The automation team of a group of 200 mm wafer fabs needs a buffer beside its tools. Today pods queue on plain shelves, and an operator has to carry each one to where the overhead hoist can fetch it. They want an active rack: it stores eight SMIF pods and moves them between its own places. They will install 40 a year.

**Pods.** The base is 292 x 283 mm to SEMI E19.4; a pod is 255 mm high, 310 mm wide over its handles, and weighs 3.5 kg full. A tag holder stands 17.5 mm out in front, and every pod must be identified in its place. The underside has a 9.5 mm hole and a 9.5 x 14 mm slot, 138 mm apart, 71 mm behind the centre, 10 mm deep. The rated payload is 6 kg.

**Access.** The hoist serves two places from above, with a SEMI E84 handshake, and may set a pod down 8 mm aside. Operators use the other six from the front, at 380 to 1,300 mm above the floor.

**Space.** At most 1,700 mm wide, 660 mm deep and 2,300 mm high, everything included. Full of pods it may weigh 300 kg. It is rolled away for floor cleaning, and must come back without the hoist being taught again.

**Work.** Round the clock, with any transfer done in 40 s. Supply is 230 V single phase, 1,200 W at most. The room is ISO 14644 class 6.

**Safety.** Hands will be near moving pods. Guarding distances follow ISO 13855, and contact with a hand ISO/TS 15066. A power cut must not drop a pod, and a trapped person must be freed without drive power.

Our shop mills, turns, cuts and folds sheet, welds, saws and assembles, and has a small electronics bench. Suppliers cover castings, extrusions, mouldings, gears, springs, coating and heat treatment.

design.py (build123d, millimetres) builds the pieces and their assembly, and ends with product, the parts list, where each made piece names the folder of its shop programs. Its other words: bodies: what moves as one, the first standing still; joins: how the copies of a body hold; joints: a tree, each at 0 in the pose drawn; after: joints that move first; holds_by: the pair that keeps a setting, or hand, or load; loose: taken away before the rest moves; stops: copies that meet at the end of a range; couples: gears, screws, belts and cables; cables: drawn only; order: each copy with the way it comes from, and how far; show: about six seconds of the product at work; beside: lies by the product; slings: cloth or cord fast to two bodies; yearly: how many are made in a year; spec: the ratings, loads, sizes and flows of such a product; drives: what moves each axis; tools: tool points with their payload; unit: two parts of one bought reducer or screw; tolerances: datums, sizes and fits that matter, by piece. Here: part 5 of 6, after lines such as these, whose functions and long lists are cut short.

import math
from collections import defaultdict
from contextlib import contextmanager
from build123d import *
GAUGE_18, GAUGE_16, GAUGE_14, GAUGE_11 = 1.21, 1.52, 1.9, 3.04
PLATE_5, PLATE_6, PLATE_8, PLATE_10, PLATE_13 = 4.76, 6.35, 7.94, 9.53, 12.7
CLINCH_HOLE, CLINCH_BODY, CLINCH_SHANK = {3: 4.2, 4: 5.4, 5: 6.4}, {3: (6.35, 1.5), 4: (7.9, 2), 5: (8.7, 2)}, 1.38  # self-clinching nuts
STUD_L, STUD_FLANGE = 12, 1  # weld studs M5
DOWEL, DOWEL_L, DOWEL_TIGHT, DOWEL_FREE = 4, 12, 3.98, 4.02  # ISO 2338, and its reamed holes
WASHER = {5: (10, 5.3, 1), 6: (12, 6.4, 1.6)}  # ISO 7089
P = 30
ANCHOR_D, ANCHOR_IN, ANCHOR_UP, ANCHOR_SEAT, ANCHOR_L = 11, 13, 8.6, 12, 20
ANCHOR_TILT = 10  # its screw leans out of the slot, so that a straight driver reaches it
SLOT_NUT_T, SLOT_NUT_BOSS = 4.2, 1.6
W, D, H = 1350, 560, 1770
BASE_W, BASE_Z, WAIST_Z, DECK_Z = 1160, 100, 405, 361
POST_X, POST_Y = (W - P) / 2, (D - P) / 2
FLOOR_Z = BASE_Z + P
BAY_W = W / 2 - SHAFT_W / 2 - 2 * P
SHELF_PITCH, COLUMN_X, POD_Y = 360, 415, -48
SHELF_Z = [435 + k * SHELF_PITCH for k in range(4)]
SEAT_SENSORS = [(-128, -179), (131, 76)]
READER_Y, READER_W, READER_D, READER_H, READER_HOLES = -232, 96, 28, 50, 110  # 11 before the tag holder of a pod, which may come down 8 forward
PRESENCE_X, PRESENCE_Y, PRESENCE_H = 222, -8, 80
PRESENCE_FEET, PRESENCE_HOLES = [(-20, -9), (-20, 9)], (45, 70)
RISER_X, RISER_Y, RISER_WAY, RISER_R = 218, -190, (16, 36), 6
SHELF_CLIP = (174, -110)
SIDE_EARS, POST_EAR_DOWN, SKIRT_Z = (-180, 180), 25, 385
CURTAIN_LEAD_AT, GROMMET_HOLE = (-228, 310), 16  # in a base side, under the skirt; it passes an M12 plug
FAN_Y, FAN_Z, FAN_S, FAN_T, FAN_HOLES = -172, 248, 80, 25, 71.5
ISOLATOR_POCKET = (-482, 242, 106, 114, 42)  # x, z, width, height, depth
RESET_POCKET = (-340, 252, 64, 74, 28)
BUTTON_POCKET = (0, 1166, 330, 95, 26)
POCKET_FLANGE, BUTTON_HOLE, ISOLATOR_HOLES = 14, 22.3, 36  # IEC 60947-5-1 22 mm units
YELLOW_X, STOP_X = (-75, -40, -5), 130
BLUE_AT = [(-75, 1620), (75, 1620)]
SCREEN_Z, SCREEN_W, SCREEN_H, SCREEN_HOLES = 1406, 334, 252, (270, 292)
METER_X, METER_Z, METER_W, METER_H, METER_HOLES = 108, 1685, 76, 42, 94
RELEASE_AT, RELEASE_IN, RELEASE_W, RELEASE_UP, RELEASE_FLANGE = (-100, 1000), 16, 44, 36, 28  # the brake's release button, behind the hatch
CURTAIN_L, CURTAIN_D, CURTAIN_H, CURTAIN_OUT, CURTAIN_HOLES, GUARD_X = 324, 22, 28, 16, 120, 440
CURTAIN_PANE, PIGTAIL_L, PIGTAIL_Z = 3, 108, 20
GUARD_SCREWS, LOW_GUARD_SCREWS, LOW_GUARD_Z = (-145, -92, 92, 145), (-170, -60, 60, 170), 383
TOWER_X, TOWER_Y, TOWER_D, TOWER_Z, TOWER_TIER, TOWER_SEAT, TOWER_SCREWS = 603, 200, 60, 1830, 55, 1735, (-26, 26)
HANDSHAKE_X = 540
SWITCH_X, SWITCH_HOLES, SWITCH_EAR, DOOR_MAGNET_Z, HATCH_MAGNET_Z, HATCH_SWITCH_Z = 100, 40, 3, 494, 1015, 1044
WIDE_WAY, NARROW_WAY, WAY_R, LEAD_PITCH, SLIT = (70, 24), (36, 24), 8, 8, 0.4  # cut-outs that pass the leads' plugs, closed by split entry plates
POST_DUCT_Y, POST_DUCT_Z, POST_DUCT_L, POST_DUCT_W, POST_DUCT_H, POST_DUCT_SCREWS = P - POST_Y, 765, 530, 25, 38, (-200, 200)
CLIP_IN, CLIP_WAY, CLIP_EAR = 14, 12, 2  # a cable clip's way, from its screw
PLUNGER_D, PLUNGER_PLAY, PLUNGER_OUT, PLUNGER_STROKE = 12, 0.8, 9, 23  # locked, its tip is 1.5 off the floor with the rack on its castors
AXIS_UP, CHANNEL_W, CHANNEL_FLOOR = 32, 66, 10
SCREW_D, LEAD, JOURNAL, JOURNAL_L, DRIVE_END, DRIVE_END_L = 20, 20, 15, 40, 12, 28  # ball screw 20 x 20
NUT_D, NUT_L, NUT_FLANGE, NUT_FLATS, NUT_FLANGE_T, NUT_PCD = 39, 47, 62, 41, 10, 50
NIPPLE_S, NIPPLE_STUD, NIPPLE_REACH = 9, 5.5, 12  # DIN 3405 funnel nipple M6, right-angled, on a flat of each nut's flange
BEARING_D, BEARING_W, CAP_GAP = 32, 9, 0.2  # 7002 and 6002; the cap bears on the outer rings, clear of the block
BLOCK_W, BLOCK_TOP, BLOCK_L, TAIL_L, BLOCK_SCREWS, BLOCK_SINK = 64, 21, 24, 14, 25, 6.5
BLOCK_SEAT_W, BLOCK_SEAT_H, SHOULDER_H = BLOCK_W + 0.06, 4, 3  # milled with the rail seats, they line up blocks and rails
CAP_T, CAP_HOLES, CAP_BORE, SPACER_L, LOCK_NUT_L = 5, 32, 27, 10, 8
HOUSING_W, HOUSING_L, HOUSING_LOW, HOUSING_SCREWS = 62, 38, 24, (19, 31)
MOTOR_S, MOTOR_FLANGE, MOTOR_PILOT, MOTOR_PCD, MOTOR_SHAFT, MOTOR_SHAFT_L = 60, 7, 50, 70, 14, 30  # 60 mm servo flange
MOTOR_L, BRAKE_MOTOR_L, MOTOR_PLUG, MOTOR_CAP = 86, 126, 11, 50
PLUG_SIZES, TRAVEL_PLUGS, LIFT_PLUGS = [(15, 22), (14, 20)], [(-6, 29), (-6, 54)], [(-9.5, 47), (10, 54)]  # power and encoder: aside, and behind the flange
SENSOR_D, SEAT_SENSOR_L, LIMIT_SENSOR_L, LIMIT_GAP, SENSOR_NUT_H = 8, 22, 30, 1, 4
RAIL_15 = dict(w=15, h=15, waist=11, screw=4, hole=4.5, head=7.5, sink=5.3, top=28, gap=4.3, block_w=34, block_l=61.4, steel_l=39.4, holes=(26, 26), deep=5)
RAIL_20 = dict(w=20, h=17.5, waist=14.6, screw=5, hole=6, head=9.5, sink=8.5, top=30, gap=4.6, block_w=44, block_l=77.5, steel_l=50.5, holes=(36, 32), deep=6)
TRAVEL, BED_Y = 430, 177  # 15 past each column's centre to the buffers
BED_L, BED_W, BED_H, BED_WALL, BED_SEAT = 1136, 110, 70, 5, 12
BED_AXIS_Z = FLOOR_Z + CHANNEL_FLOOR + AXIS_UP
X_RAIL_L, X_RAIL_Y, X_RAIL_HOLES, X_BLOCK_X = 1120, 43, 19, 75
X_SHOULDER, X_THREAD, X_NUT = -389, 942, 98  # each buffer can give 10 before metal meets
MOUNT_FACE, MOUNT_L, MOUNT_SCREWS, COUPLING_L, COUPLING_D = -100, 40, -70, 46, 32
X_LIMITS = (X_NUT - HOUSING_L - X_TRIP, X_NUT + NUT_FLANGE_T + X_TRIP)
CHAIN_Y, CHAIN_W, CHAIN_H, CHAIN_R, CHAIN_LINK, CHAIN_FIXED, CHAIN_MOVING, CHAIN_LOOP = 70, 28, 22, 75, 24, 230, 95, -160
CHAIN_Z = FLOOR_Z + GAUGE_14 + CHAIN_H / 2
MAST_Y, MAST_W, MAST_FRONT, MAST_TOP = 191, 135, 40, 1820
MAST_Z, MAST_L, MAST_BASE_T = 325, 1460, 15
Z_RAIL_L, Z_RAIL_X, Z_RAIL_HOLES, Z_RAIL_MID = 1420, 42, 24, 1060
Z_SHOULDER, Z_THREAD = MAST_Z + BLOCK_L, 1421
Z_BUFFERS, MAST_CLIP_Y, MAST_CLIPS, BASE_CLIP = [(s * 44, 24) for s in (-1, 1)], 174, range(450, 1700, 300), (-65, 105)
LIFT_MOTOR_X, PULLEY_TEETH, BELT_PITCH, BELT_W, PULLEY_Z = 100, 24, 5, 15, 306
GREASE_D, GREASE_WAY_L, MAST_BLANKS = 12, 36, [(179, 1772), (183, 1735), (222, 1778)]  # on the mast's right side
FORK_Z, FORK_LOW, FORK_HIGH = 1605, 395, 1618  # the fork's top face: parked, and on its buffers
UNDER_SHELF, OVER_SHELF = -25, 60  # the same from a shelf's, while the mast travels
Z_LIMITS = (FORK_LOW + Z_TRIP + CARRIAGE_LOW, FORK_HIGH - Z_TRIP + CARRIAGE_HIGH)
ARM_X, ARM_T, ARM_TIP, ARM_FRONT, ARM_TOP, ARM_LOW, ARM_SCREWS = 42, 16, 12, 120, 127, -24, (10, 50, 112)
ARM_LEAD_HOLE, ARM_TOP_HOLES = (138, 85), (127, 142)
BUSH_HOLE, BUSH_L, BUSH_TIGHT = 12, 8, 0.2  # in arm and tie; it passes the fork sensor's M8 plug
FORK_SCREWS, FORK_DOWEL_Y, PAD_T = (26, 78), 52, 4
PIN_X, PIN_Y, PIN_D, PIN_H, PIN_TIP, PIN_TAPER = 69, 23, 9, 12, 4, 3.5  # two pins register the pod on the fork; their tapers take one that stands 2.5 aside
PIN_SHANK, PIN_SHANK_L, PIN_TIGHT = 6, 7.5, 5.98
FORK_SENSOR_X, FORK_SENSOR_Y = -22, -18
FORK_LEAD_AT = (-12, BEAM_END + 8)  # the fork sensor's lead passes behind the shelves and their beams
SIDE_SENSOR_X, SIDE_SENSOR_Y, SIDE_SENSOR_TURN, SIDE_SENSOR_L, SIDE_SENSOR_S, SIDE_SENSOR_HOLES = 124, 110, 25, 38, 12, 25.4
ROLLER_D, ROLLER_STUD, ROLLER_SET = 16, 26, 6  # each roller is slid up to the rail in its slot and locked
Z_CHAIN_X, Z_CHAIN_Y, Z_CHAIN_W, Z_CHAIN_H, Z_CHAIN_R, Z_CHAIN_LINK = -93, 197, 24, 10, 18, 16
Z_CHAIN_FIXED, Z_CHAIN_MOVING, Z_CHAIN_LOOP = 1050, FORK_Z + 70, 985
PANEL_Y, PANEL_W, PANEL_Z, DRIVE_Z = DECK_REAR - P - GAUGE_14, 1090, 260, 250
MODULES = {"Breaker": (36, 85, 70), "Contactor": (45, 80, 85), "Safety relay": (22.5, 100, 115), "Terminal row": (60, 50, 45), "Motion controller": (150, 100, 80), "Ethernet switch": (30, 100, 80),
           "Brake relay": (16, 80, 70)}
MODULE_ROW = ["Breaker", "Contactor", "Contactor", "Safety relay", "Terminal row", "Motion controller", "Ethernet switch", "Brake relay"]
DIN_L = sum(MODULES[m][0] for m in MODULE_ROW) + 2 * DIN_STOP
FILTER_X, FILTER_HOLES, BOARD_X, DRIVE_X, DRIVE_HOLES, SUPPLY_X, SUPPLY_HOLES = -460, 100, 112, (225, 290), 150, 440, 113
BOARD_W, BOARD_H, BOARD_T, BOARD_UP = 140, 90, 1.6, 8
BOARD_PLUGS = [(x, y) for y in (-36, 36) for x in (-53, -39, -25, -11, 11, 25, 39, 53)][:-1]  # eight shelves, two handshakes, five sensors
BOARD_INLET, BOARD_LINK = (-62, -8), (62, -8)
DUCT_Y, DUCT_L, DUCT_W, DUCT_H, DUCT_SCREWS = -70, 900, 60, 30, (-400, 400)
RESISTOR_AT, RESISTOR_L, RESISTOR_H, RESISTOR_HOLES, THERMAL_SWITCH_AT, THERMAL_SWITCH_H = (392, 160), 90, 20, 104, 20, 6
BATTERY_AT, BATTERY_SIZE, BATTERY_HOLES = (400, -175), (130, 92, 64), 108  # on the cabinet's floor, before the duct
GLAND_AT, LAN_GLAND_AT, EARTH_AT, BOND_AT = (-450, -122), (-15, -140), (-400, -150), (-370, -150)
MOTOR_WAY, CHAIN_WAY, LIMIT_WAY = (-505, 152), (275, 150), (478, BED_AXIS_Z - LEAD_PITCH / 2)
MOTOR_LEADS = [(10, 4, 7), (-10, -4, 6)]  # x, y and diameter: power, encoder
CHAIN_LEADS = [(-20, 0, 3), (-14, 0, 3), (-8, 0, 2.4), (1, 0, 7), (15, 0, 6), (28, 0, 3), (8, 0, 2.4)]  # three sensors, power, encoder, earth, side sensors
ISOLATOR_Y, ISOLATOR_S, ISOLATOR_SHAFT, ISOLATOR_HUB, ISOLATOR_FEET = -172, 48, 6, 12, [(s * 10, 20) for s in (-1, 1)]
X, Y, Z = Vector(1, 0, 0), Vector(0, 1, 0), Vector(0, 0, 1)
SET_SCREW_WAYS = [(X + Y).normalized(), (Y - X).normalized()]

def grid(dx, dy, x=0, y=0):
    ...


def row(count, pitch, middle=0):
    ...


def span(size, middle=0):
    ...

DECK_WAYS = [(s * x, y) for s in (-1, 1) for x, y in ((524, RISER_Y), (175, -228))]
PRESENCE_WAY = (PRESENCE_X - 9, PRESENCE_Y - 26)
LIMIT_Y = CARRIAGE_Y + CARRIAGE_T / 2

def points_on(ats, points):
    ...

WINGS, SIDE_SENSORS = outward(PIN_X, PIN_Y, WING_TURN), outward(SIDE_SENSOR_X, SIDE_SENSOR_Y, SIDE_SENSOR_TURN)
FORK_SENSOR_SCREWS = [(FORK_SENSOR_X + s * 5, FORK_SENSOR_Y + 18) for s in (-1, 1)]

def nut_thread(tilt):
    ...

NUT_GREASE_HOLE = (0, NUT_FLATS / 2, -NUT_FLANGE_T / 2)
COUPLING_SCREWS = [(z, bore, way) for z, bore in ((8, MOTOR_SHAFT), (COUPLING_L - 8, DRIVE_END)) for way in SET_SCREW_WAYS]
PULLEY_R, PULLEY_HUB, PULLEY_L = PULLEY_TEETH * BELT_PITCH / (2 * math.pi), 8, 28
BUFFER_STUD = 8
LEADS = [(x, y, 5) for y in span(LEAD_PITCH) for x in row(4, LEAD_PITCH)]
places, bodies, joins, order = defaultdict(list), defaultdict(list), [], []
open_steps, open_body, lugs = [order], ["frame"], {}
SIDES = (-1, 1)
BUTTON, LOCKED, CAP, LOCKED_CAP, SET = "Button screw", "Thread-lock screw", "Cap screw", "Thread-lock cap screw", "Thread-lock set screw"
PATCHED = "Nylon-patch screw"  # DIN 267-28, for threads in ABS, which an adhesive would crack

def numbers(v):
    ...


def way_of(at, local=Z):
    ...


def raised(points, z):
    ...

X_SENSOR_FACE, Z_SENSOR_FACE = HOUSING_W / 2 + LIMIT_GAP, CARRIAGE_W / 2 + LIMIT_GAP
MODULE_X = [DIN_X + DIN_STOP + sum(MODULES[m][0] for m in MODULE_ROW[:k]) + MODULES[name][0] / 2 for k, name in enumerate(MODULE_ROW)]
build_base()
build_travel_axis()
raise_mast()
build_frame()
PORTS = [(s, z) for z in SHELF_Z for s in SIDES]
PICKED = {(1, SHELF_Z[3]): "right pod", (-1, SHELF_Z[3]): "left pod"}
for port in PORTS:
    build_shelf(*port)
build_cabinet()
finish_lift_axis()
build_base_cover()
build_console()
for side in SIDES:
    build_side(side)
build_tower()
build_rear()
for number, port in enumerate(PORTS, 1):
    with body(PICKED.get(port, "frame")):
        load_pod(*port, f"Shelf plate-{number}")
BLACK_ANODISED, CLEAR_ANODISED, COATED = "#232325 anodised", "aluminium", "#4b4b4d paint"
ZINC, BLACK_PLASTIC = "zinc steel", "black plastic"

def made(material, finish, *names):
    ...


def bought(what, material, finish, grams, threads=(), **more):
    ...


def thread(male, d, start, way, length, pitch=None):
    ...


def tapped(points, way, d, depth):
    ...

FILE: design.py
def ball_screw_set(axis, length):
    what = f"ball screw {SCREW_D} x {LEAD} with flange nut, class C7, {length} thread, ends machined, with two closed flats"
    threads = [thread(True, SCREW_D, (0, 0, 0), Z, length, LEAD), thread(True, JOURNAL, (0, 0, -JOURNAL_L), Z, JOURNAL_L - 2 * BEARING_W - SPACER_L + 2)]
    return {f"{axis} ball screw": bought(what, "steel C45", "steel", round(2.4 * (length + 45)), threads),
            f"{axis} ball nut": bought(what, "steel C45", "steel", 372, [thread(False, SCREW_D, (0, 0, -NUT_FLANGE_T), Z, NUT_L, LEAD), *tapped([NUT_GREASE_HOLE], -Y, 6, NIPPLE_STUD + 1.5)])}


def rail_set(axis, size, length, grams_a_metre, block_grams):
    holes = tapped(raised(grid(*size["holes"]), size["top"]), -Z, size["screw"], size["deep"])
    return {f"{axis} rail": bought(f"profile rail {size['w']}, {length} long", "steel C45", "steel", round(grams_a_metre * length / 1000)),
            f"{axis} rail block": bought(f"profile rail carriage {size['w']}, square, class H, with wipers", "steel C45", "steel", block_grams, holes)}


def button(what, finish):
    return bought(what, "PC", finish, 18, [thread(True, 22, (0, 0, 0), -Z, 13)])


def barrel(what, length):
    return bought(what, "stainless steel 304", "stainless steel", round(0.35 * length), [thread(True, SENSOR_D, (0, 0, 0), -Z, length, 1)])


def tier(colour):
    return bought(TOWER, "PC", f"{colour} plastic", 55)


SERVO = "AC servo motor 400 W, 60 flange, 200 V 2.8 A, 1.27 N m, 3.8 N m peak, 3000 rpm, shaft with two closed flats, safety-rated multi-turn absolute encoder"
BRAKE_SERVO = SERVO + ", spring-applied brake 24 V 1.3 N m"
CASTOR, HINGE, CLAMP = "swivel castor 75, plate, 150 kg", "torque hinge 50, 0.5 N m", f"push-pull toggle clamp, M16 body, {PLUNGER_D} plunger, {PLUNGER_STROKE} stroke"
CURTAIN, TOWER = f"safety light curtain, type 4, 14 mm, field {BAY_W:.0f} with no dead zone, 24 V 3 W, with M12 pigtail", "signal tower 60, four LED tiers, 24 V 4 W"
POD = "200 mm SMIF pod with cassette and 25 wafers"
FIXED_BEARING, TAIL_BEARING = "sealed angular contact ball bearing 7002-2RZ, 15 x 32 x 9, paired back to back", "ball bearing 6002-2Z, 15 x 32 x 9"
STEEL_CLINCH, HARD_CLINCH = ("knurled shank", "steel C45", ZINC), ("knurled shank, hardened, for stainless sheet", "stainless steel 420", "stainless steel")
CLINCH_KIND = {3: HARD_CLINCH, 4: STEEL_CLINCH, 5: STEEL_CLINCH}  # the M3 nuts also go into the stainless chain tray, anchor and arm
STUD, STUD_THREAD = f"weld stud M5x{STUD_L}, large flange", [thread(True, 5, (0, 0, STUD_L), -Z, STUD_L - STUD_FLANGE)]
ISOLATOR, ISOLATOR_HANDLE = "mains isolator switch, two poles, 230 V 20 A, base mounting, with earth terminal", "isolator handle 64, lockable, with door coupling"
STANDARDS = {BUTTON: "ISO7380", LOCKED: "ISO7380", PATCHED: "ISO7380", CAP: "ISO4762", LOCKED_CAP: "ISO4762", SET: "ISO4026"}
pulley_threads = lambda bore: [thread(False, 5, Z * PULLEY_HUB / 2 + way * bore / 2, way, 13.5 - bore / 2) for way in SET_SCREW_WAYS]
NUT_THREAD_L = SLOT_NUT_T + SLOT_NUT_BOSS
nut_threads = lambda tilt: [thread(False, 5, (nut_thread(tilt) * Pos(0, 0, NUT_THREAD_L / 2)).position, -way_of(nut_thread(tilt)), NUT_THREAD_L)]

pieces = {
    **made("aluminium 6063-T6", BLACK_ANODISED, "Rear post", "Front post", "Inner post", "Base post", "Mid post", "Base front member", "Rear member", "Waist member", "Side member",
           "Deep side member", "Bay member", "Shaft member", "Deck member", "Deck side member", "Shelf beam", "Low shelf beam"),
    **made("aluminium 6063-T6", CLEAR_ANODISED, "Bed", "Mast", "Guide rail"),
    **made("aluminium 6061-T6", CLEAR_ANODISED, "Dock guide", "Shelf plate", "Bearing block", "Bearing cap", "Tail block", "Travel nut housing", "Lift nut housing", "Motor mount",
           "Saddle", "Cheek", "Mast base", "Motor plate", "Mast head", "Strip clamp", "Follower", "Carriage", "Arm tie"),
    **made("aluminium 6061-T6", BLACK_ANODISED, "Fork arm"),
    **made("aluminium 6061-T6", "#0f9a3c paint", "Fork"),
    **made("aluminium 5052-H32", CLEAR_ANODISED, "Mast strip"),
    **made("aluminium 5052-H32", "white paint", "Shelf strip"),
    **made("steel DC01", COATED, "Low side panel", "Side panel", "Top side panel", "Low rear panel", "Rear panel", "Top rear panel", "Skirt", "Base side panel", "Corner filler",
           "Base cover", "Isolator pocket", "Reset pocket", "Button pocket", "Release bracket", "Console", "Shaft door", "Fascia", "Low guard", "Joint plate"),
    **made("aluminium 5052-H32", COATED, "Hatch"),
    **made("steel DC01", "#1e1e20 paint", "Top guard"),
    **made("steel DC01", "#85858c paint", "Travel cover", "Coupling lid", "Cover splice", "Belt guard"),
    **made("mild steel S235", "#85858c paint", "Bed end", "Dock bracket"),
    **made("steel DC01", "#d9b84a paint", "Chain bracket"),
    **made("mild steel S235", "#1e1e20 paint", "Corner plate", "Floor bracket", "Tower bracket"),
    **made("stainless steel 304", "stainless steel", "Deck", "Sensor bracket", "Chain tray", "Chain anchor", "Chain arm", "Coupling guard", "Floor socket", "Pilot socket"),
    **made("galvanised steel DX51D", ZINC, "Backplate", "Isolator bracket"),
    **made("steel C45", "blackened steel", "Bearing spacer"),
    **made("acetal (POM)", BLACK_PLASTIC, "Pod guide"),
    **made("acetal (POM)", "#0c8a35 plastic", "Wing block"),
    **made("PC", "clear", "Window"),
    **made("rubber EPDM", "#0c8a35 plastic", "Long pad", "Round pad"),
    **made("FR4", "green plastic", "Interface board"),
    **{name: {"bought": f"{STANDARDS[name.rsplit(' ', 1)[0]]} {name.split()[-1]}"} for name in places if name.startswith(tuple(STANDARDS))},
    **{name: {"bought": f"ISO7380 {name.split()[-1]}", "finish": "brass"} for name in ("Button screw M5x8", "Button screw M4x6", "Button screw M4x8")},
    **{f"Clinch nut M{m}": bought(f"self-clinching nut M{m}, {CLINCH_KIND[m][0]}", *CLINCH_KIND[m][1:], round(0.033 * m * m, 1), [thread(False, m, (0, 0, -CLINCH_SHANK), Z, CLINCH_SHANK + height)])
       for m, (_, height) in CLINCH_BODY.items()},
    "Weld stud": bought(STUD + ", A2", "stainless steel 304", "stainless steel", 2.2, STUD_THREAD),
    "Hatch stud": bought(STUD + ", AlMg3", "aluminium 5052-H32", CLEAR_ANODISED, 0.8, STUD_THREAD),
    "Stud nut": {"bought": "ISO4032 M5"},
    "Dowel": {"bought": f"ISO2338 {DOWEL}x{DOWEL_L}"},
    "Jack bolt": {"bought": "ISO4017 M12x30"},
    "Foot nut": {"bought": "ISO4032 M12", "finish": "brass"},
    "Slot nut": bought("hammer nut for profile 30, slot 8, M5, steel", "mild steel", ZINC, 3.4, nut_threads(0)),
    "Sprung slot nut": bought("hammer nut for profile 30, slot 8, M5, steel, with a retaining leaf", "mild steel", ZINC, 3.5, nut_threads(0)),
    "Anchor nut": bought("nut of an oblique anchor connector for profile 30, slot 8, M5", "mild steel", ZINC, 3.4, nut_threads(ANCHOR_TILT)),
    "Anchor": bought("oblique anchor connector for profile 30, slot 8", "mild steel", ZINC, 5.5),
    "Anchor screw": bought(f"low-head socket screw M5x{ANCHOR_L} of an oblique anchor connector", "mild steel", ZINC, 4, [thread(True, 5, (0, 0, 0), -Z, ANCHOR_L)]),
    "Knurled nut": {"bought": "DIN466 M5", "finish": "blackened steel"},
    "Roller nut": {"bought": "ISO7040 M6"},
    **{f"Washer M{m}": {"bought": f"ISO7089 M{m}"} for m in WASHER},
    "Door pull": bought("finger pull 24 x 12, tapped M4", "ABS", "#f4e410 plastic", 2.5, tapped([(0, 0, 0)], Z, 4, 9)),
    "Hole plug": bought(f"snap-in plug for a {GREASE_D} hole", "PA6", "#c4c4c4 plastic", 0.6),
    "Registration pin": bought(f"locating pin, tapered head {PIN_D} x {PIN_H}, shank {PIN_SHANK} m6", "stainless steel 304", "stainless steel", 6.9),
    "Grease nipple": bought("funnel grease nipple DIN 3405, M6, right-angled", "mild steel", ZINC, 7.5, [thread(True, 6, (0, 0, 0), -Z, NIPPLE_STUD)]),
    "Post cap": bought("end cap for profile 30 x 30, ribbed pin", "PA6", BLACK_PLASTIC, 3),
    "Wide post cap": bought("end cap for profile 30 x 60, ribbed pins", "PA6", BLACK_PLASTIC, 6),
    "Foot": bought("levelling foot M12 x 80, pad 60", "mild steel", "#555557 paint", 260, [thread(True, 12, (0, 0, 28), Z, 80)]),
    "Castor fork": bought(CASTOR, "mild steel", ZINC, 290),
    "Castor wheel": bought(CASTOR, "PA6", BLACK_PLASTIC, 100),  # off the floor; it swivels and rolls only when the feet are wound up
    "Dock clamp": bought(CLAMP, "mild steel", ZINC, 205, [thread(True, 16, (0, 0, 0), -Z, 22)]),
    "Dock plunger": bought(CLAMP, "mild steel", ZINC, 125),
    "Dock handle": bought(CLAMP, "PVC", "#c0201c plastic", 25),  # it swings as the plunger slides
    "Pod base": bought(POD, "PC", "#9a9ccc plastic", 2400, prop=True),
    "Pod dome": bought(POD, "PC", "#a4e6e6 plastic", 1000, prop=True),
    "Pod handle": bought(POD, "PC", BLACK_PLASTIC, 50, prop=True),
    **rail_set("Travel", RAIL_20, X_RAIL_L, 2210, 300),
    **rail_set("Lift", RAIL_15, Z_RAIL_L, 1450, 180),
    **ball_screw_set("Travel", X_THREAD),
    **ball_screw_set("Lift", Z_THREAD),
    "Fixed bearing inner": bought(FIXED_BEARING, "bearing steel 100Cr6", "steel", 10),
    "Fixed bearing outer": bought(FIXED_BEARING, "bearing steel 100Cr6", "steel", 21),
    "Tail bearing inner": bought(TAIL_BEARING, "bearing steel 100Cr6", "steel", 10),
    "Tail bearing outer": bought(TAIL_BEARING, "bearing steel 100Cr6", "steel", 20),
    "Lock nut": bought("bearing lock nut M15x1, self-locking", "steel C45", "blackened steel", 15, tapped([(0, 0, 0)], Z, JOURNAL, LOCK_NUT_L)),
    "Circlip": bought("external circlip DIN 471, 15 x 1", "spring steel", "blackened steel", 0.8, flexible=True),
    "Travel motor": bought(SERVO, "aluminium", "#2a2a2c paint", 1100),
    "Travel motor shaft": bought(SERVO, "steel C45", "steel", 100),
    "Lift motor": bought(BRAKE_SERVO, "aluminium", "#77777c paint", 1600),
    "Lift motor shaft": bought(BRAKE_SERVO, "steel C45", "steel", 100),
    "Coupling": bought("disc coupling 32, bores 14 and 12, 6 N m", "aluminium", CLEAR_ANODISED, 75,
                       [thread(False, 5, Z * z + way * bore / 2, way, (COUPLING_D - bore) / 2) for z, bore, way in COUPLING_SCREWS]),
    "Screw pulley": bought("timing pulley HTD 5M, 24 teeth, 15 belt, bore 12, two flanges", "aluminium", CLEAR_ANODISED, 57, pulley_threads(DRIVE_END)),
    "Motor pulley": bought("timing pulley HTD 5M, 24 teeth, 15 belt, bore 14, one flange", "aluminium", CLEAR_ANODISED, 52, pulley_threads(MOTOR_SHAFT)),
    "Lift belt": bought("timing belt HTD 320-5M-15", "rubber", "black rubber", 18),
    "Buffer": bought("rubber buffer 20 x 20 with M6 stud", "rubber", "black rubber", 12, [thread(True, 6, (0, 0, 0), -Z, BUFFER_STUD)]),
    "Roller": bought("guide roller 16, urethane tyre on a sealed bearing, M6 stud", "stainless steel 304", "stainless steel", 20, [thread(True, 6, (0, 0, 0), Z, ROLLER_STUD)]),
    # The chains are rigid links on pins, and bend one way only
    "Travel chain": bought("cable chain 28 x 22, R75, crossbars snap open, end links with strain relief", "PA6", "#55555a plastic", 130, flexible=True),
    "Lift chain": bought("cable chain 24 x 10, R18, crossbars snap open, end links with strain relief", "PA6", BLACK_PLASTIC, 70, flexible=True),
    "Limit sensor": barrel("inductive proximity sensor M8x1, 24 V PNP, normally closed, 2 mm on all metals", LIMIT_SENSOR_L),
    "Seat sensor": barrel("convergent photoelectric sensor M8x1, 24 V PNP, 3 mm", SEAT_SENSOR_L),
    "Sensor nut": bought("sensor lock nut M8x1", "stainless steel 304", "stainless steel", 3, [thread(False, SENSOR_D, (0, 0, 0), Z, SENSOR_NUT_H, 1)]),
    "Breather": bought("breather elbow M5 with filter", "brass", "nickel", 18, [thread(True, 5, (0, 0, 0), -Z, 4.5)]),
    "Presence sensor": bought("diffuse photoelectric sensor, 24 V PNP, 300 mm", "ABS", "#d8d8d8 plastic", 14, tapped([(0, 0, z) for z in PRESENCE_HOLES], -X, 3, 8)),
    "Side sensor": bought("diffuse photoelectric sensor, 24 V PNP, 300 mm, with background suppression", "ABS", BLACK_PLASTIC, 9),
    "Fork sensor": bought("convergent photoelectric sensor, 24 V PNP, 6 mm", "ABS", BLACK_PLASTIC, 14,
                          tapped([(x - FORK_SENSOR_X, y - FORK_SENSOR_Y, -PLATE_8) for x, y in FORK_SENSOR_SCREWS], -Z, 3, 10)),
    "Tag reader": bought("RFID reader module, 24 V 1 W, RS-485, with three sensor sockets", "ABS", "#8c8c92 plastic", 120),
    "Handshake unit": bought("optical handshake unit SEMI E84, 24 V 2 W", "ABS", BLACK_PLASTIC, 45),
    "Door switch": bought("non-contact safety door switch, 24 V, two channels, 8 mm assured", "ABS", "yellow plastic", 22),
    "Switch magnet": bought("coded magnet for a non-contact guard switch", "ABS", "yellow plastic", 18),
    "Curtain": bought(CURTAIN, "aluminium", "#f2c200 paint", 330, tapped([(s * CURTAIN_HOLES / 2, 0, 0) for s in SIDES], -Z, 4, 8)),
    "Curtain window": bought(CURTAIN, "acrylic", BLACK_PLASTIC, 25),
    "Curtain cap": bought(CURTAIN, "ABS", "#1428c8 plastic", 12),
    "Curtain end": bought(CURTAIN, "ABS", BLACK_PLASTIC, 20),
    "Curtain pigtail": bought(CURTAIN, "ABS", BLACK_PLASTIC, 35),
    "Tower base": bought(TOWER, "ABS", "#dcdcdc plastic", 150, [thread(True, 22, (0, 0, 0), -Z, 14)]),
    "Blue tier": tier("#1040e0"),
    "Green tier": tier("#10c818"),
    "Amber tier": tier("#f5c400"),
    "Red tier": tier("#e81414"),
    "Tower cap": bought(TOWER, "ABS", "#dcdcdc plastic", 32),
    "Tower nut": bought("panel nut M22x1", "PA6", BLACK_PLASTIC, 3, tapped([(0, 0, 0)], Z, 22, 6)),
    "Yellow button": button("push button head 22 mm, yellow", "#f4e410 plastic"),
    "Blue button": button("push button head 22 mm, blue", "#1c3c78 plastic"),
    "Reset button": button("push button head 22 mm, orange", "#f07800 plastic"),
    "Release button": button("push button head 22 mm, black, spring return", BLACK_PLASTIC),
    "Stop button": button("emergency stop head 22 mm, 40 mushroom, latching", "#d01414 plastic") | {"grams": 45},
    "Stop plate": bought("emergency stop legend plate", "ABS", "#f4d410 plastic", 3.5),
    "Contact block": bought("contact block with fixing ring 22 mm, two contacts, 24 V 3 A", "PA6", BLACK_PLASTIC, 35, tapped([(0, 0, 0)], -Z, 22, 13)),
    "Screen": bought("panel computer, 15 inch touch screen, 24 V 30 W", "ABS", "#0c0c0c plastic", 3600, tapped(raised(grid(*SCREEN_HOLES), 0), -Z, 4, 10)),
    "Meter": bought("status display for a column, 24 V 1 W, RS-485", "ABS", "#4c7078 plastic", 110, tapped([(s * METER_HOLES / 2, 0, 0) for s in SIDES], -Z, 3, 8)),
    "Hinge base": bought(HINGE, "zinc", "black paint", 28),
    "Hinge leaf": bought(HINGE, "zinc", "black paint", 18),
    "Pull": bought("recessed snap-in pull 94 x 64", "ABS", "#b4b4b4 plastic", 20),
    "Isolator handle": bought(ISOLATOR_HANDLE, "PA6", "#f07800 plastic", 50),
    "Isolator knob": bought(ISOLATOR_HANDLE, "PA6", "#f07800 plastic", 18),
    "Isolator coupling": bought(ISOLATOR_HANDLE, "PA6", "grey plastic", 25, tapped(raised(grid(ISOLATOR_HOLES, ISOLATOR_HOLES), 0), -Z, 4, 12)),
    "Isolator shaft": bought(ISOLATOR, "mild steel", ZINC, 10),
    "Isolator": bought(ISOLATOR, "PA6", "grey plastic", 130, tapped(raised(grid(ISOLATOR_HOLES, ISOLATOR_HOLES), 0), Z, 4, 11)),
    "Fan": bought("fan 80 x 25, 24 V 2 W", "PBT-GF30", BLACK_PLASTIC, 85, tapped(raised(grid(FAN_HOLES, FAN_HOLES), 0), Z, 4, FAN_T)),
    "DIN rail": bought(f"top-hat rail 35 x 7.5, {DIN_L:.0f} long", "mild steel", ZINC, 150),
    "Rail stop": bought("end stop for top-hat rail", "PA6", "grey plastic", 4),
    "Breaker": bought("circuit breaker, two poles, 230 V C10", "PA6", "white plastic", 220),
    "Contactor": bought("contactor 230 V 12 A, coil 24 V, two mirror contacts", "PA6", "grey plastic", 330),
    "Safety relay": bought("safety controller 24 V, six two-channel inputs, four outputs, safety over EtherCAT", "PA6", "yellow plastic", 200),
    "Terminal row": bought("terminal block for top-hat rail, three decks of twelve ways 2.5 mm2, for fused 24 V, 0 V and earth", "PA6", "grey plastic", 110),
    "Motion controller": bought("motion controller 24 V 10 W, EtherCAT, RS-485, 48 inputs and 24 outputs", "ABS", "dark grey plastic", 650),
    "Ethernet switch": bought("Ethernet switch, five ports, 24 V 3 W", "ABS", "dark grey plastic", 180),
    "Brake relay": bought("relay for top-hat rail, coil 24 V with diode, two force-guided changeover contacts 24 V 6 A", "PA6", "grey plastic", 70),
    "Line filter": bought("line filter 230 V 10 A", "mild steel", ZINC, 320),
    "Servo drive": bought("servo drive 400 W, 230 V, 2.8 A, 8.4 A peak, EtherCAT, brake chopper, safe stop, speed, torque, position and brake control", "ABS", "dark grey plastic", 900),
    "Braking resistor": bought("braking resistor 100 ohm 60 W, aluminium case, with thermal switch, normally closed, 150 C, 24 V 2 A", "aluminium", CLEAR_ANODISED, 150),
    "Power supply": bought("enclosed power supply 230 V to 24 V 6.5 A 150 W, fused, with mounting feet", "aluminium", CLEAR_ANODISED, 480),
    "Release battery": bought("back-up unit 24 V 1 A, with sealed lead battery 1.2 Ah, charger and fuse, with mounting feet", "ABS", "dark grey plastic", 1500),
    "Standoff": bought("hexagon standoff M3 x 8, male and female", "brass", "brass", 1.6, [thread(True, 3, (0, 0, 0), -Z, 5), thread(False, 3, (0, 0, BOARD_UP), -Z, BOARD_UP - 2)]),
    "Wire duct": bought(f"slotted wire duct {DUCT_W} x {DUCT_H}, {DUCT_L} long", "PVC", "grey plastic", 200),
    "Gland": bought("cable gland M20x1.5", "PA6", "grey plastic", 13, [thread(True, 20, (0, 0, 0), -Z, 9)]),
    "Gland nut": bought("gland nut M20x1.5", "PA6", "grey plastic", 2, tapped([(0, 0, 0)], Z, 20, 6)),
    "Cable entry": bought("split cable entry plate {} x {}, eight ways to 5, IP54".format(*NARROW_WAY), "rubber EPDM", "black rubber", 4.5),
    "Motor cable entry": bought("split cable entry plate {} x {}, two ways to 7, IP54".format(*NARROW_WAY), "rubber EPDM", "black rubber", 5),
    "Chain cable entry": bought("split cable entry plate {} x {}, seven ways to 7, IP54".format(*WIDE_WAY), "rubber EPDM", "black rubber", 9),
    "Riser bush": bought("split cable bush {} x {}, eight ways to 5".format(*RISER_WAY), "rubber EPDM", "black rubber", 5.5),
    "Post duct": bought(f"closed wire duct {POST_DUCT_W} x {POST_DUCT_H}, {POST_DUCT_L} long", "PVC", "grey plastic", 108),
    "Duct lid": bought(f"lid for a wire duct {POST_DUCT_W} wide, {POST_DUCT_L} long", "PVC", "grey plastic", 33),
    "Lead bush": bought(f"split cable bush for a {BUSH_HOLE} hole and a 2.4 lead", "rubber EPDM", "black rubber", 1.3),
    "Round grommet": bought(f"split grommet for a {GROMMET_HOLE} hole and a 3 lead", "rubber EPDM", "black rubber", 1.2),
    "Cable clip": bought(f"cable clip, {CLIP_WAY} wide, for M4", "PA6", BLACK_PLASTIC, 1),
    "Toothed washer": bought("toothed lock washer DIN 6798 A 5.3", "spring steel", ZINC, 0.25),
    "Earth terminal": bought("ring terminal M5, 2.5 mm2", "copper", "tin", 2),
}


# ---------------------------------------------------------------- cables


def cable(d, *points, finish="black rubber"):
    """Straight runs between corners. A word names the body of the points after it; a corner's fourth number is its radius."""
    on, path = "frame", []
    for point in points:
        if isinstance(point, str):
            on = point
        else:
            path.append((on, Vector(point[:3]), point[3] if len(point) > 3 else 3.3 * d))
    ways = [(b[1] - a[1]).normalized() for a, b in zip(path, path[1:])]
    through = [(*path[0][:2], ways[0])]
    for (on, corner, r), before, after in zip(path[1:], ways, ways[1:]):
        reach = r * math.tan(math.radians(before.get_angle(after)) / 2)
        through += [(on, corner - before * reach, before), (on, corner + after * reach, after)]
    through.append((*path[-1][:2], ways[-1]))
    kept = [b for a, b in zip([None, *through], through) if not a or (b[1] - a[1]).length > 0.5]
    cables.append({"d": d, "finish": finish, "through": [[on, numbers(at), numbers(way)] for on, at, way in kept]})


BOARD_FACE, DATA, EARTH = PANEL_Y - BOARD_UP - BOARD_T, "purple rubber", "green rubber"
DRIVE_FOOT, DRIVE_TOP = span(134, DRIVE_Z)
lanes = iter([(DUCT_Y + y, FLOOR_Z + z) for z in (8.5, 13.5, 18.5, 23.5, 28.5) for y in row(10, 5.5)])
board_plugs = iter(BOARD_PLUGS)


def terminal(name, side, number=0, offset=0):
    """A module's terminal over (1) or under (-1) its front, and the corner before it."""
    x = [x for module_name, x in zip(MODULE_ROW, MODULE_X) if module_name == name][number] + offset
    h, y = MODULES[name][1] / 2, PANEL_Y - 25
    return (x, y, PANEL_Z + side * h), (x, y, PANEL_Z + side * 78)


def by_duct(x, y, z, end):
    """From a point over the cabinet's floor down into the duct, along it, and up to the points of its end."""
    lane_y, lane_z = next(lanes)
    mouth = math.copysign(DUCT_L / 2 + 30, x)
    if abs(x) > DUCT_L / 2:
        way_in = [(x, y, lane_z + 8), *[(x, -130, lane_z + 8)] * (y < -160), (mouth, lane_y, lane_z)]
    else:
        way_in = [(x, y, z), (x, lane_y, z), (x, lane_y, lane_z)]
    return [*way_in, (end[0][0], lane_y, lane_z), (end[0][0], lane_y, end[0][2]), *end]


def to_board(plug=None):
    x, y = plug or next(board_plugs)
    return [(BOARD_X + x, BOARD_FACE, PANEL_Z + y)]


def to_module(name, offset, number=0):
    return terminal(name, -1, number, offset)[::-1]


earth_terminals = iter([[(x, y + 12, z) for x, y, z in to_module("Terminal row", offset)] for offset in row(9, 6)])


def slack(x, y):
    """A loop that lets the base cover be set down in front."""
    return [(x, y, FLOOR_Z + 14), (x + 30, y, FLOOR_Z + 14), (x + 30, y, DECK_Z - 40), (x + 60, y, DECK_Z - 40)]


def wire_mains():
    (gland_x, gland_y), (switch_x, switch_z), grey = GLAND_AT, ISOLATOR_POCKET[:2], "grey rubber"
    switch_y, switch_top, switch_foot = ISOLATOR_Y - ISOLATOR_S / 2, switch_z + 27, switch_z - 27
    cable(9, (gland_x, D / 2 - 20, 4.5), (gland_x, gland_y, 4.5), (gland_x, gland_y, switch_top + 32), (switch_x, switch_y, switch_top + 32), (switch_x, switch_y, switch_top))
    lug, y = tuple(lugs["cord"].position), switch_y - 14
    cable(3.5, (switch_x + 14, y, switch_foot), (switch_x + 14, y, switch_foot - 38), (lug[0], y, switch_foot - 38), (lug[0], y, lug[2]), lug, finish=EARTH)
    top, y = terminal("Breaker", 1), switch_y + 6
    cable(6, (switch_x, y, switch_foot), (switch_x, y, switch_foot - 22), (switch_x + 60, y, switch_foot - 22), (switch_x + 60, y, top[1][2]), (top[1][0], -100, top[1][2]), *top[::-1], finish=grey)
    filter_y, low, high = PANEL_Y - 25, PANEL_Z - 78, PANEL_Z + 78
    cable(6, *terminal("Breaker", -1), (FILTER_X, filter_y, low), (FILTER_X, filter_y, PANEL_Z - 42), finish=grey)
    cable(6, (FILTER_X + 12, filter_y, PANEL_Z + 42), (FILTER_X + 12, filter_y, high), *terminal("Contactor", 1)[::-1], finish=grey)
    cable(6, *terminal("Contactor", -1), *terminal("Contactor", -1, 1)[::-1], finish=grey)
    for k, x in enumerate(DRIVE_X):
        start, corner = terminal("Contactor", 1, 1, 8 * k)
        cable(6, start, (*corner[:2], high + 6 + 7 * k), (x, corner[1], high + 6 + 7 * k), (x, corner[1], DRIVE_TOP), finish=grey)
    supply = (SUPPLY_X - 62.5, PANEL_Y - 23)
    cable(5, (FILTER_X - 12, filter_y, PANEL_Z + 42), (FILTER_X - 12, filter_y, high + 19), (supply[0] - 40, supply[1], high + 19), (supply[0] - 40, supply[1], PANEL_Z + 25), (*supply, PANEL_Z + 25), finish=grey)
    cable(5, (*supply, PANEL_Z - 25), (supply[0] - 40, supply[1], PANEL_Z - 25), *by_duct(supply[0] - 40, supply[1], PANEL_Z - 65, to_module("Terminal row", 22)), finish="blue rubber")


def wire_controls():
    links = [("Terminal row", 0, -15, "Safety relay", 0, 5), ("Terminal row", 0, 0, "Motion controller", 0, -60), ("Terminal row", 0, 20, "Ethernet switch", 0, 6),
             ("Safety relay", 0, -5, "Contactor", 1, -12), ("Safety relay", 0, 0, "Contactor", 0, 12), ("Motion controller", 0, 55, "Ethernet switch", 0, -6),
             ("Motion controller", 0, -45, "Safety relay", 0, 9), ("Terminal row", 0, -25, "Brake relay", 0, -4), ("Contactor", 1, 18, "Brake relay", 0, 4),
             ("Contactor", 0, 18, "Terminal row", 0, -8), ("Contactor", 0, -12, "Contactor", 1, -18)]
    for k, (a, i, da, b, j, db) in enumerate(links):
        ends = [*terminal(a, 1, i, da), *terminal(b, 1, j, db)[::-1]]
        cable(3, *[(x, y + 6 - 4 * (k % 3), z) for x, y, z in ends], finish="blue rubber")
    for (start, corner), plug in ((terminal("Terminal row", 1, 0, 10), BOARD_INLET), (terminal("Motion controller", 1, 0, 30), BOARD_LINK)):
        x, y, z = to_board(plug)[0]
        cable(4, start, corner, (x, *corner[1:]), (x, corner[1], z), (x, y, z), finish="blue rubber")
    bus = [(x - 6, PANEL_Y - 122, DRIVE_Z + 42) for x in DRIVE_X]
    out = lambda p: (p[0], p[1] - 30, p[2])
    first = (MODULE_X[5], PANEL_Y - MODULES["Motion controller"][2], PANEL_Z + 15)
    cable(5, first, (first[0], out(bus[0])[1], first[2]), out(bus[0]), bus[0], finish=DATA)
    hop = [(x, y, z - 37) for x, y, z in bus]
    cable(5, hop[0], out(hop[0]), out(hop[1]), hop[1], finish=DATA)
    for s in SIDES:
        x, y, z = s * (BASE_W / 2 - 12), FAN_Y + FAN_S / 2, FAN_Z
        cable(3, (x, y, z), (x, y + 20, z), (s * 535, y + 20, z), *by_duct(s * 535, y + 20, z, to_module("Terminal row", 5 * s - 15)))
    x, z, _, _, depth = RESET_POCKET
    back = depth + GAUGE_16 + 40 - D / 2
    cable(3, (x, back, z), (x, back + 30, z), *slack(x, back + 30), *by_duct(x + 60, back + 30, 200, to_module("Safety relay", -8)))
    x, y = LAN_GLAND_AT
    cable(6, (x, D / 2 - 20, 3), (x, y, 3), (x, y, PANEL_Z - 18), (x, PANEL_Y - MODULES["Ethernet switch"][2], PANEL_Z - 18), finish=DATA)


def riser_lane(s, lane):
    """A way's place in the shelves' bushes and in the deck's entry plate: x in each, and y."""
    dy, dx, _ = LEADS[lane]
    return s * (COLUMN_X + RISER_X - dx), s * (DECK_WAYS[2][0] - dx), RISER_Y + dy


def riser(s, lane, end):
    """Down through the shelves and the deck."""
    (x, deck_x, y), z = riser_lane(s, lane), SKIRT_Z + 8 + LEAD_PITCH * (lane // 4)
    return (x, y), [(x, y, z), (deck_x, y, z), *by_duct(deck_x, y, z, end)]


def wire_shelves():
    for s, z in PORTS:
        on = lambda *points: [(s * (COLUMN_X + x), y, z + up) for x, y, up in points]
        end, turn, close, (clip_x, clip_y) = -SEAT_SENSOR_L - 0.3, -SEAT_SENSOR_L - 10.5, -PLATE_8 - 1.9, SHELF_CLIP
        to_reader = lambda side, lane: [(clip_x - CLIP_IN + side, clip_y + 35, close), (clip_x - CLIP_IN + side, clip_y - 35, close), (clip_x - CLIP_IN + side, lane, -13), (11, lane, -13), (11, lane, 0)]
        (x, y), (far_x, far_y) = SEAT_SENSORS
        cable(3, *on((x, y, end), (x, y, turn), (x, READER_Y, turn), (x + 60, READER_Y, -13), (-11, READER_Y, -13), (-11, READER_Y, 0)))
        cable(3, *on((far_x, far_y, end), (far_x, far_y, turn), (far_x + 6, far_y - 25, turn), (clip_x - CLIP_IN - 3, far_y - 75, close), *to_reader(-3, READER_Y + 4)[1:]))
        x, y = PRESENCE_WAY
        cable(3, *on((x, PRESENCE_Y - 10, 50), (x, y, 50), (x, y, -16), *to_reader(3, READER_Y - 4)))
        start = on((0, READER_Y, 0), (0, READER_Y, -22))
        if z == SHELF_Z[0]:
            _, x, y = riser_lane(s, 4)
            cable(5, *start, (x, y, z - 22), *by_duct(x, y, z, to_board()))
        else:
            (x, y), down = riser(s, 4 + SHELF_Z.index(z), to_board())
            cable(5, *start, (x - s * 60, READER_Y, z - 22), (x, y, z - 22), *down)
    for s in SIDES:
        plug, y = s * (GUARD_X + BAY_W / 2 + PIGTAIL_L), -D / 2 - CURTAIN_OUT
        turn, x, z = plug + s * 12, s * (GUARD_X + 170), H - PIGTAIL_Z
        top, down = riser(s, 0, to_module("Safety relay", 2 * s))
        cable(3, (plug, y, z), (turn, y, z), (turn, y, H + 11), (x, y, H + 11), (x, 50 - D / 2, H + 11), (x, 50 - D / 2, H - 50), (*top, H - 90), *down)
        z, under, inside = LOW_GUARD_Z + GAUGE_14 + PIGTAIL_Z, LOW_GUARD_Z - 5, (s * PANEL_W / 2, *CURTAIN_LEAD_AT)
        cable(3, (plug, y, z), (turn, y, z), (turn, y, under), (x, y, under), (x, *CURTAIN_LEAD_AT), inside, *by_duct(*inside, to_module("Safety relay", 5 * s)))
        top, down = riser(s, 3, to_board())
        y, z = P + 6 - D / 2, H - P / 2
        cable(4, (s * (HANDSHAKE_X + 55), y, z), (top[0], y, z), (top[0], y, H - 70), (*top, H - 110), *down)
    top, down = riser(1, 2, to_module("Motion controller", 60))
    cable(5, (TOWER_X, TOWER_Y, TOWER_SEAT + 60), (TOWER_X, TOWER_Y, H - 90), (top[0], TOWER_Y - 60, H - 90), (*top, H - 90), *down)


def wire_console():
    ways, way_y = row(4, LEAD_PITCH, DECK_WAYS[3][0]), DECK_WAYS[3][1] - LEAD_PITCH / 2
    down = lambda x, end: by_duct(x, way_y, 190, end)
    screen_top, screen_foot, back = SCREEN_Z + SCREEN_H / 2, SCREEN_Z - SCREEN_H / 2, 28 - D / 2
    for x, z in [(x, z - 18) for x, z in BLUE_AT] + [(s * METER_X, METER_Z - METER_H / 2) for s in SIDES]:
        cable(4, (x, back, z), (x, back, screen_top))
    for s, end, finish in ((1, to_module("Ethernet switch", 0), DATA), (-1, to_module("Terminal row", 0), "blue rubber")):
        x = s * ways[0]
        cable(5, (x, back + 10, screen_foot), (x, back + 10, screen_foot - 25), (x, way_y, screen_foot - 70), *down(x, end), finish=finish)
    z = BUTTON_POCKET[1]
    cable(4, (STOP_X + 14.5, way_y, z), (ways[2], way_y, z), *down(ways[2], to_module("Safety relay", 8)))
    for k, x in enumerate(YELLOW_X):
        lane = -ways[3 - k]
        cable(3, (x, way_y, z - 18), (x, way_y, z - 35 - 6 * k), (lane, way_y, z - 35 - 6 * k), *down(lane, to_module("Motion controller", 10 * k - 40)))
    (x, z), y, lane, foot = RELEASE_AT, way_y - LEAD_PITCH, -ways[1], POST_DUCT_Z - POST_DUCT_L / 2
    cable(3, (x, y, z + 18), (x, y, z + 48), (lane, y, z + 48), (lane, y, foot - 15), (lane, way_y + LEAD_PITCH, foot - 55), *by_duct(lane, way_y + LEAD_PITCH, 190, to_module("Brake relay", -4)))
    for x, y, z, offset in ((ways[3], -POST_Y, WAIST_Z + 2 * P + 10, 0), (ways[1], 11 - D / 2, HATCH_SWITCH_Z + 8, -5)):
        cable(3, (SWITCH_X + SWITCH_HOLES / 2 - 8, y, z), (x, y, z), (x, way_y, z), *down(x, to_module("Safety relay", offset)))


def by_travel_chain(way, y, dz):
    """From the cabinet through a way in its wall and the travel chain, up to the mast's foot."""
    x, z, lane, r = CHAIN_WAY[0] + CHAIN_LEADS[way][0], CHAIN_WAY[1], CHAIN_Y + y, CHAIN_R + dz
    low, high, turn = CHAIN_Z - dz, CHAIN_Z + 2 * CHAIN_R + dz, CHAIN_LOOP - r
    return [(x, PANEL_Y - 42, z), (x, lane, z), (CHAIN_FIXED + 8, lane, low), (turn, lane, low, r), (turn, lane, high, r), "mast", (CHAIN_MOVING + 40 - dz, lane, high)]

def by_lift_chain(x, y, lane):
    """Across the mast's base at y, up its left side at lane, and through the lift chain at x."""
    deck, side, fixed, loop = MAST_Z + 1.9, -MAST_W / 2 - 1.9, Z_CHAIN_Y + 2 * Z_CHAIN_R, Z_CHAIN_LOOP - Z_CHAIN_R
    return [(-112, y, deck), (-112, lane, deck), (side, lane, deck), (side, lane, Z_CHAIN_FIXED + 40), (x, fixed, Z_CHAIN_FIXED + 40), (x, fixed, loop, Z_CHAIN_R),
            (x, Z_CHAIN_Y, loop, Z_CHAIN_R), "fork", (x, Z_CHAIN_Y, FORK_Z + ARM_LEAD_HOLE[1])]


def wire_axes():
    finishes, plug_out = ("orange rubber", DATA), MOTOR_S / 2 + MOTOR_PLUG
    for (dx, dz, d), (aside, behind), y, finish in zip(MOTOR_LEADS, TRAVEL_PLUGS, (-9, -21), finishes):
        plug_x, plug_z, x, z = X_SHOULDER + MOUNT_FACE - behind, BED_AXIS_Z + aside, MOTOR_WAY[0] + dx, MOTOR_WAY[1] + dz
        cable(d, (plug_x, BED_Y - plug_out, plug_z), (plug_x, 100, plug_z), (x, 50, z), (x, y, z), (DRIVE_X[0] - 4, y, z), (DRIVE_X[0] - 4, y, DRIVE_FOOT), finish=finish)
    for k, y, (aside, behind), finish in zip((3, 4), (-8, -1), LIFT_PLUGS, finishes):
        way, z = by_travel_chain(k, y, 0), MAST_Z - MAST_BASE_T + behind
        cable(CHAIN_LEADS[k][2], (*way[0][:2], DRIVE_FOOT), *way, (*way[-1][:2], z), (LIFT_MOTOR_X + aside, 115, z), (LIFT_MOTOR_X + aside, MAST_Y - plug_out, z), finish=finish)
    end, x, y, z = RESISTOR_AT[0] - RESISTOR_L / 2, DRIVE_X[1] + 17, PANEL_Y - 12, RESISTOR_AT[1]
    cable(4, (end, y, z), (end - 22, y, z), (x, y - 36, z), (x, y - 36, DRIVE_FOOT), finish="grey rubber")
    sensor_end, deck, side = -Z_SENSOR_FACE - LIMIT_SENSOR_L, MAST_Z + 1.9, -MAST_W / 2 - 1.9
    limit_y, (near, middle, far), base_lanes = MAST_Y - LIMIT_Y, row(3, 4, MAST_CLIP_Y + CLIP_IN), row(4, 2.8, BASE_CLIP[1] + CLIP_IN)
    (hole_y, hole_z), (lead_x, lead_y), under = (ARM_LEAD_HOLE[0], FORK_Z + ARM_LEAD_HOLE[1]), FORK_LEAD_AT, FORK_Z - 16
    (outer, inner), on_bar = span(4, Z_CHAIN_X), FORK_Z + ARM_TOP + GAUGE_14 + 1.4
    on_sensor = lambda k, *points: raised(points_on([SIDE_SENSORS[k]], points), on_bar)
    tail, bend = (-SIDE_SENSOR_L / 2, 0), (-SIDE_SENSOR_L / 2 - 38, 0)
    to_sensor = on_sensor(0, (0, -SIDE_SENSOR_S / 2 - 24), (0, -SIDE_SENSOR_S / 2))
    ends = {
        0: [(-104, base_lanes[0], deck), (-104, limit_y, deck), (-104, limit_y, Z_LIMITS[0]), (sensor_end, limit_y, Z_LIMITS[0])],
        1: [(-108, base_lanes[1], deck), (-108, near, deck), (side, near, deck), (side, near, Z_LIMITS[1] + 22), (-104, limit_y, Z_LIMITS[1] + 22), (-104, limit_y, Z_LIMITS[1]),
            (sensor_end, limit_y, Z_LIMITS[1])],
        2: [*by_lift_chain(inner, base_lanes[2], middle), (inner, hole_y, hole_z), (lead_x, hole_y, hole_z), (lead_x, lead_y, hole_z - 40), (lead_x, lead_y, under), (lead_x, 60, under),
            (FORK_SENSOR_X, 30, under), (FORK_SENSOR_X, FORK_SENSOR_Y + 23, under)],
        6: [*by_lift_chain(outer, base_lanes[3], far), (outer, limit_y, hole_z), (*to_sensor[0][:2], hole_z), *to_sensor],
    }
    for (k, end), (y, dz) in zip(ends.items(), ((6, -4), (6, 4), (10, 0), (10, 4))):
        start, way = to_board() if k < 3 else to_module("Motion controller", 45)[::-1], by_travel_chain(k, y, dz)
        x, _, z = start[-1]
        cable(CHAIN_LEADS[k][2], *start, (x, PANEL_Y - 42, z), (x, PANEL_Y - 42, CHAIN_WAY[1]), *way, (*way[-1][:2], deck + 14), (100, end[0][1], deck + 14), (60, end[0][1], deck), *end)
    cable(2.4, "fork", *on_sensor(0, tail, bend), *on_sensor(1, bend, tail))
    y, wall = BED_Y - X_SENSOR_FACE - LIMIT_SENSOR_L, BED_Y - BED_W / 2 - 1.9
    for x, way_x, along in zip(X_LIMITS, span(LEAD_PITCH, LIMIT_WAY[0]), ([(X_LIMITS[0] + 25, y - 11), (X_LIMITS[0] + 70, wall), (LIMIT_WAY[0] - 4, wall)], [(LIMIT_WAY[0] + 4, y - 11)])):
        cable(3, *raised([(x, y), (x, y - 11), *along, (way_x, -5)], BED_AXIS_Z), *by_duct(way_x + 20, -20, 0, to_board()))


def wire_drives():
    for k, x in enumerate(DRIVE_X):
        cable(3, (x + 6, -24, DRIVE_FOOT), *by_duct(x + 6, -24, DRIVE_FOOT - 13, to_module("Safety relay", 6 * k - 3)), finish="blue rubber")
        cable(3, (x - 20, -24, DRIVE_FOOT), *by_duct(x - 20, -24, DRIVE_FOOT - 13, next(earth_terminals)), finish=EARTH)
    x = DRIVE_X[1] - 7
    cable(4, (x, -14, DRIVE_FOOT), *by_duct(x, -14, DRIVE_FOOT - 15, to_module("Brake relay", 4)), finish="blue rubber")


def wire_protection():
    x, y, z = RESISTOR_AT[0] + THERMAL_SWITCH_AT, PANEL_Y - RESISTOR_H - THERMAL_SWITCH_H, RESISTOR_AT[1]
    for lead, end in zip(span(8, x), (to_module("Contactor", 16, 1), to_module("Terminal row", -27))):
        cable(2.4, (lead, y, z), (lead, y - 14, z), *by_duct(lead, y - 14, z + 20, end), finish="blue rubber")
    for name, lug in lugs.items():
        start, (x, y, z) = tuple(lug.position), (lug * Pos(15, 0)).position
        if name == "cover":
            cable(3, start, (x, y, z), (x, y + 40, z), *slack(x, y + 40), *by_duct(x + 60, y + 40, 200, next(earth_terminals)), finish=EARTH)
        elif name in ("deck", "backplate"):
            cable(3, start, (x, y, z), *by_duct(x, y, 200, next(earth_terminals)), finish=EARTH)
        elif name == "bed":
            x = LIMIT_WAY[0] + LEADS[0][0]
            cable(3, start, (x, y, z), (x, -5, z), *by_duct(x + 20, -20, 0, next(earth_terminals)), finish=EARTH)
        elif name == "mast":
            way = by_travel_chain(5, 10, -4)
            cable(3, (*way[0][:2], DRIVE_FOOT), *way, (*way[-1][:2], z + 17), (x + 25, y, z + 17), (x, y, z), start, finish=EARTH)
        elif name != "cord":
            inside = math.copysign(518, x)
            cable(3, start, (x, y, z), (inside, y, z), *by_duct(inside, y, z, next(earth_terminals)), finish=EARTH)
    (x, y), top = BATTERY_AT, FLOOR_Z + GAUGE_14 + BATTERY_SIZE[2]
    cable(3, (x, y, top), *by_duct(x, y, top + 24, to_module("Terminal row", 12)), finish="blue rubber")


# Mains, 230 V 10 A: cord, gland, isolator, breaker C10, line filter; from the filter to the power supply, and through two contactors in series to both servo drives.
#   The cord's earth goes to its own screw on the backplate, and a lead from a second screw to the rail's earth terminals; from these, a lead each to both drives,
#   the bed, the frame, the deck, the base cover and both base sides, and from the lift's drive through the travel chain to the mast. Filter, supply and motors take a third core.
# Motors, 200 V 2.8 A, 8.4 A peak: the first drive feeds the travel motor, the second the lift motor through the travel chain; 4 x 0.75 mm2, orange.
#   Each absolute encoder has a shielded cable, purple, beside its motor's, with 5 V from its drive. EtherCAT runs from the controller through both drives.
#   The travel motor's plugs face the front through the bed's window, and are pulled by hand with the left base side off.
#   Lowering 6 kg through three shelves returns 87 J at 28 W: the lift drive's chopper puts it into the braking resistor. A travel stop's 4 J stay in the capacitors.
# The resistor's thermal switch lies in the common return of both contactor coils, 24 V 0.3 A: one lead from the coils, one to 0 V on the terminal block. If the chopper sticks on,
#   it takes the mains off the drives; the safety relay sees the mirror contacts close, and keeps them off until the reset button is pressed.
# 24 V 6.5 A, from the power supply to the fused terminal block: controller 0.4 A, safety relay and contactor coils 0.5 A, Ethernet switch 0.1 A, panel computer 1.3 A,
#   drives' logic 0.6 A, brake and its relay 0.3 A, fans 0.2 A, tower 0.2 A (controller outputs), curtains 0.5 A (from the safety relay), interface board 0.9 A,
#   release battery's charger 0.1 A.
# The lift's belt lies between brake and screw: it pulls 17 N under the payload and 200 N at the motor's peak, and breaks at over 3000 N.
# Brake, 24 V 0.3 A: the lift drive's safe brake output switches both its poles, watches them and clamps the coil with a varistor, so that it closes in 20 ms;
#   they pass the brake relay's resting contacts, and two more cores of the lift motor's cable take them there. The drive holds the fork for 50 ms more before it drops its torque,
#   and tests the brake once a day.
# Brake release, for freeing a person without drive power (ISO 10218-1): opening the hatch drops both contactors, and only through their mirror contacts does the black button behind it
#   get 24 V. While it is held, the brake relay changes both poles over to the terminal block's 24 V; let go, the brake closes.
#   Button and relay take it from a way of the block that the release battery backs up in a power cut, and that feeds nothing else. The unpowered drive shorts the motor,
#   so the fork sinks at about 20 mm/s and can be lifted by hand. The travel has no brake, and is pushed by hand.
# Safe motion: the curtains stand only 89 mm before a carried pod, a hand gets from the third bay up through a top shelf's cut-out, and nothing guards the open top.
#   So the drives safely limit the travel to 130 mm/s and 140 N everywhere, over the top shelves too: 0.46 J on its 54 kg, under ISO/TS 15066's 0.49 for a hand.
#   The lift has the same limits, its force counted over the weight, whenever the mast is off the shaft's middle, the fork is above 960 or it is within 60 of its lower buffer.
#   With 20 ms to react, the travel then stops in 7 mm and the lift in 4, inside the 10 and 6 between limit sensor and buffer.
#   350 mm/s is only for the lift in the shaft below 960, where a carried pod is 550 under the rim: a hand needs 75 ms to get round an inner post, when the lift is down to 20 mm/s.
#   If the brake closes at that speed on the way up, the pod hops 2.7 mm, and stays on the 4.5 mm of its pins that are straight.
# Stop button, the door's and the hatch's switch, both curtains and the reset button: inputs of the safety relay, which reaches each drive by one cable with its logic's 24 V.
#   A broken curtain stops both axes under power, closes the brake and takes the torque off; the mains stay on, and the first yellow button starts the rack again.
#   The stop button, the door and the hatch do the same, then drop both contactors, and need the reset button. Each curtain's lead is plugged to its M12 pigtail.
# Four limit sensors and the fork's sensor: the board's optocouplers; the mast's come through the travel chain, the fork's through both chains.
#   The fork's sensor sees only a pod that is down on its seats, not one that rides on a pin. The two side sensors share one lead through both chains to the controller's inputs.
# Each shelf's two seat sensors and presence sensor plug into its reader; readers and handshake units take 24 V and RS-485 from the board.
# Yellow buttons: controller inputs. Blue buttons and both status displays: the panel computer, which the Ethernet switch joins to the controller
#   and, through the second gland, to the factory's network. The console's leads end in plugs, reached through the hatch, and run down in the inner posts' ducts.
# Every entry plate, bush and grommet is split, and the chains' crossbars open, so a lead goes in and comes out with its plugs on.
cables = []
wire_mains()
wire_drives()
wire_controls()
wire_shelves()
wire_console()
wire_axes()
wire_protection()

POD_RISE = OVER_SHELF + PAD_T


def pick(s, z, seconds=0.4):
    """Down or up the shaft, in under a shelf, up through it with the pod, and out again."""
    under, pod = z + UNDER_SHELF - FORK_Z, PICKED[s, z]
    moves = [({"lift": under}, seconds), ({"travel": s * COLUMN_X}, 0.8), ({"lift": z - PAD_T - FORK_Z}, 0.2), ({"lift": z + OVER_SHELF - FORK_Z, pod: POD_RISE}, 0.5),
             ({"lift": z - PAD_T - FORK_Z, pod: 0}, 0.5), ({"lift": under}, 0.2), ({"travel": 0}, 0.8)]
    return [{"move": move, "seconds": time} for move, time in moves]


def block_tolerances(bore, z):
    """The bore is placed from the foot and the side by which the block sits in its seat."""
    features = [{"at": [bore / 2, 0, z], "size": "H7", "position": 0.04, "ra": 1.6}, {"at": [-BLOCK_W / 2, 2 - AXIS_UP, z], "place": 0.02}]
    return {"general": "ISO 2768-mK", "datums": [[0, -AXIS_UP, z], [BLOCK_W / 2, 2 - AXIS_UP, z]], "features": features}


def housing_tolerances(top):
    """The nut's bore is placed from the top, and stands square to the flange's face; sideways the housing finds its place before its screws are tightened."""
    bore = {"at": [NUT_D / 2, 0, HOUSING_L / 2], "size": "H7", "position": 0.04, "ra": 1.6}
    return {"general": "ISO 2768-mK", "datums": [[0, top, HOUSING_L / 2], [NUT_PCD / 2, 0, 0]], "features": [bore]}


def channel_tolerances(rail, edge, seat, z):
    """The second rail's seat and the blocks' seat are placed from the first rail's."""
    faces = [[-rail, seat, z], [-edge, seat + SHOULDER_H / 2, z], [0, -AXIS_UP, z], *[[x, 2 - AXIS_UP, z] for x in span(BLOCK_SEAT_W)]]
    return {"general": "ISO 2768-mK", "datums": [[rail, seat, z], [edge, seat + SHOULDER_H / 2, z]], "features": [{"at": at, "place": 0.02} for at in faces]}


product = {
    "name": "Carrier transfer active rack",
    "yearly": 40,
    "pieces": pieces,
    "bodies": dict(bodies),
    "joins": joins,  # the pockets, the release bracket and the cover's splice are spot welded; the pads are stuck on with acrylic transfer tape
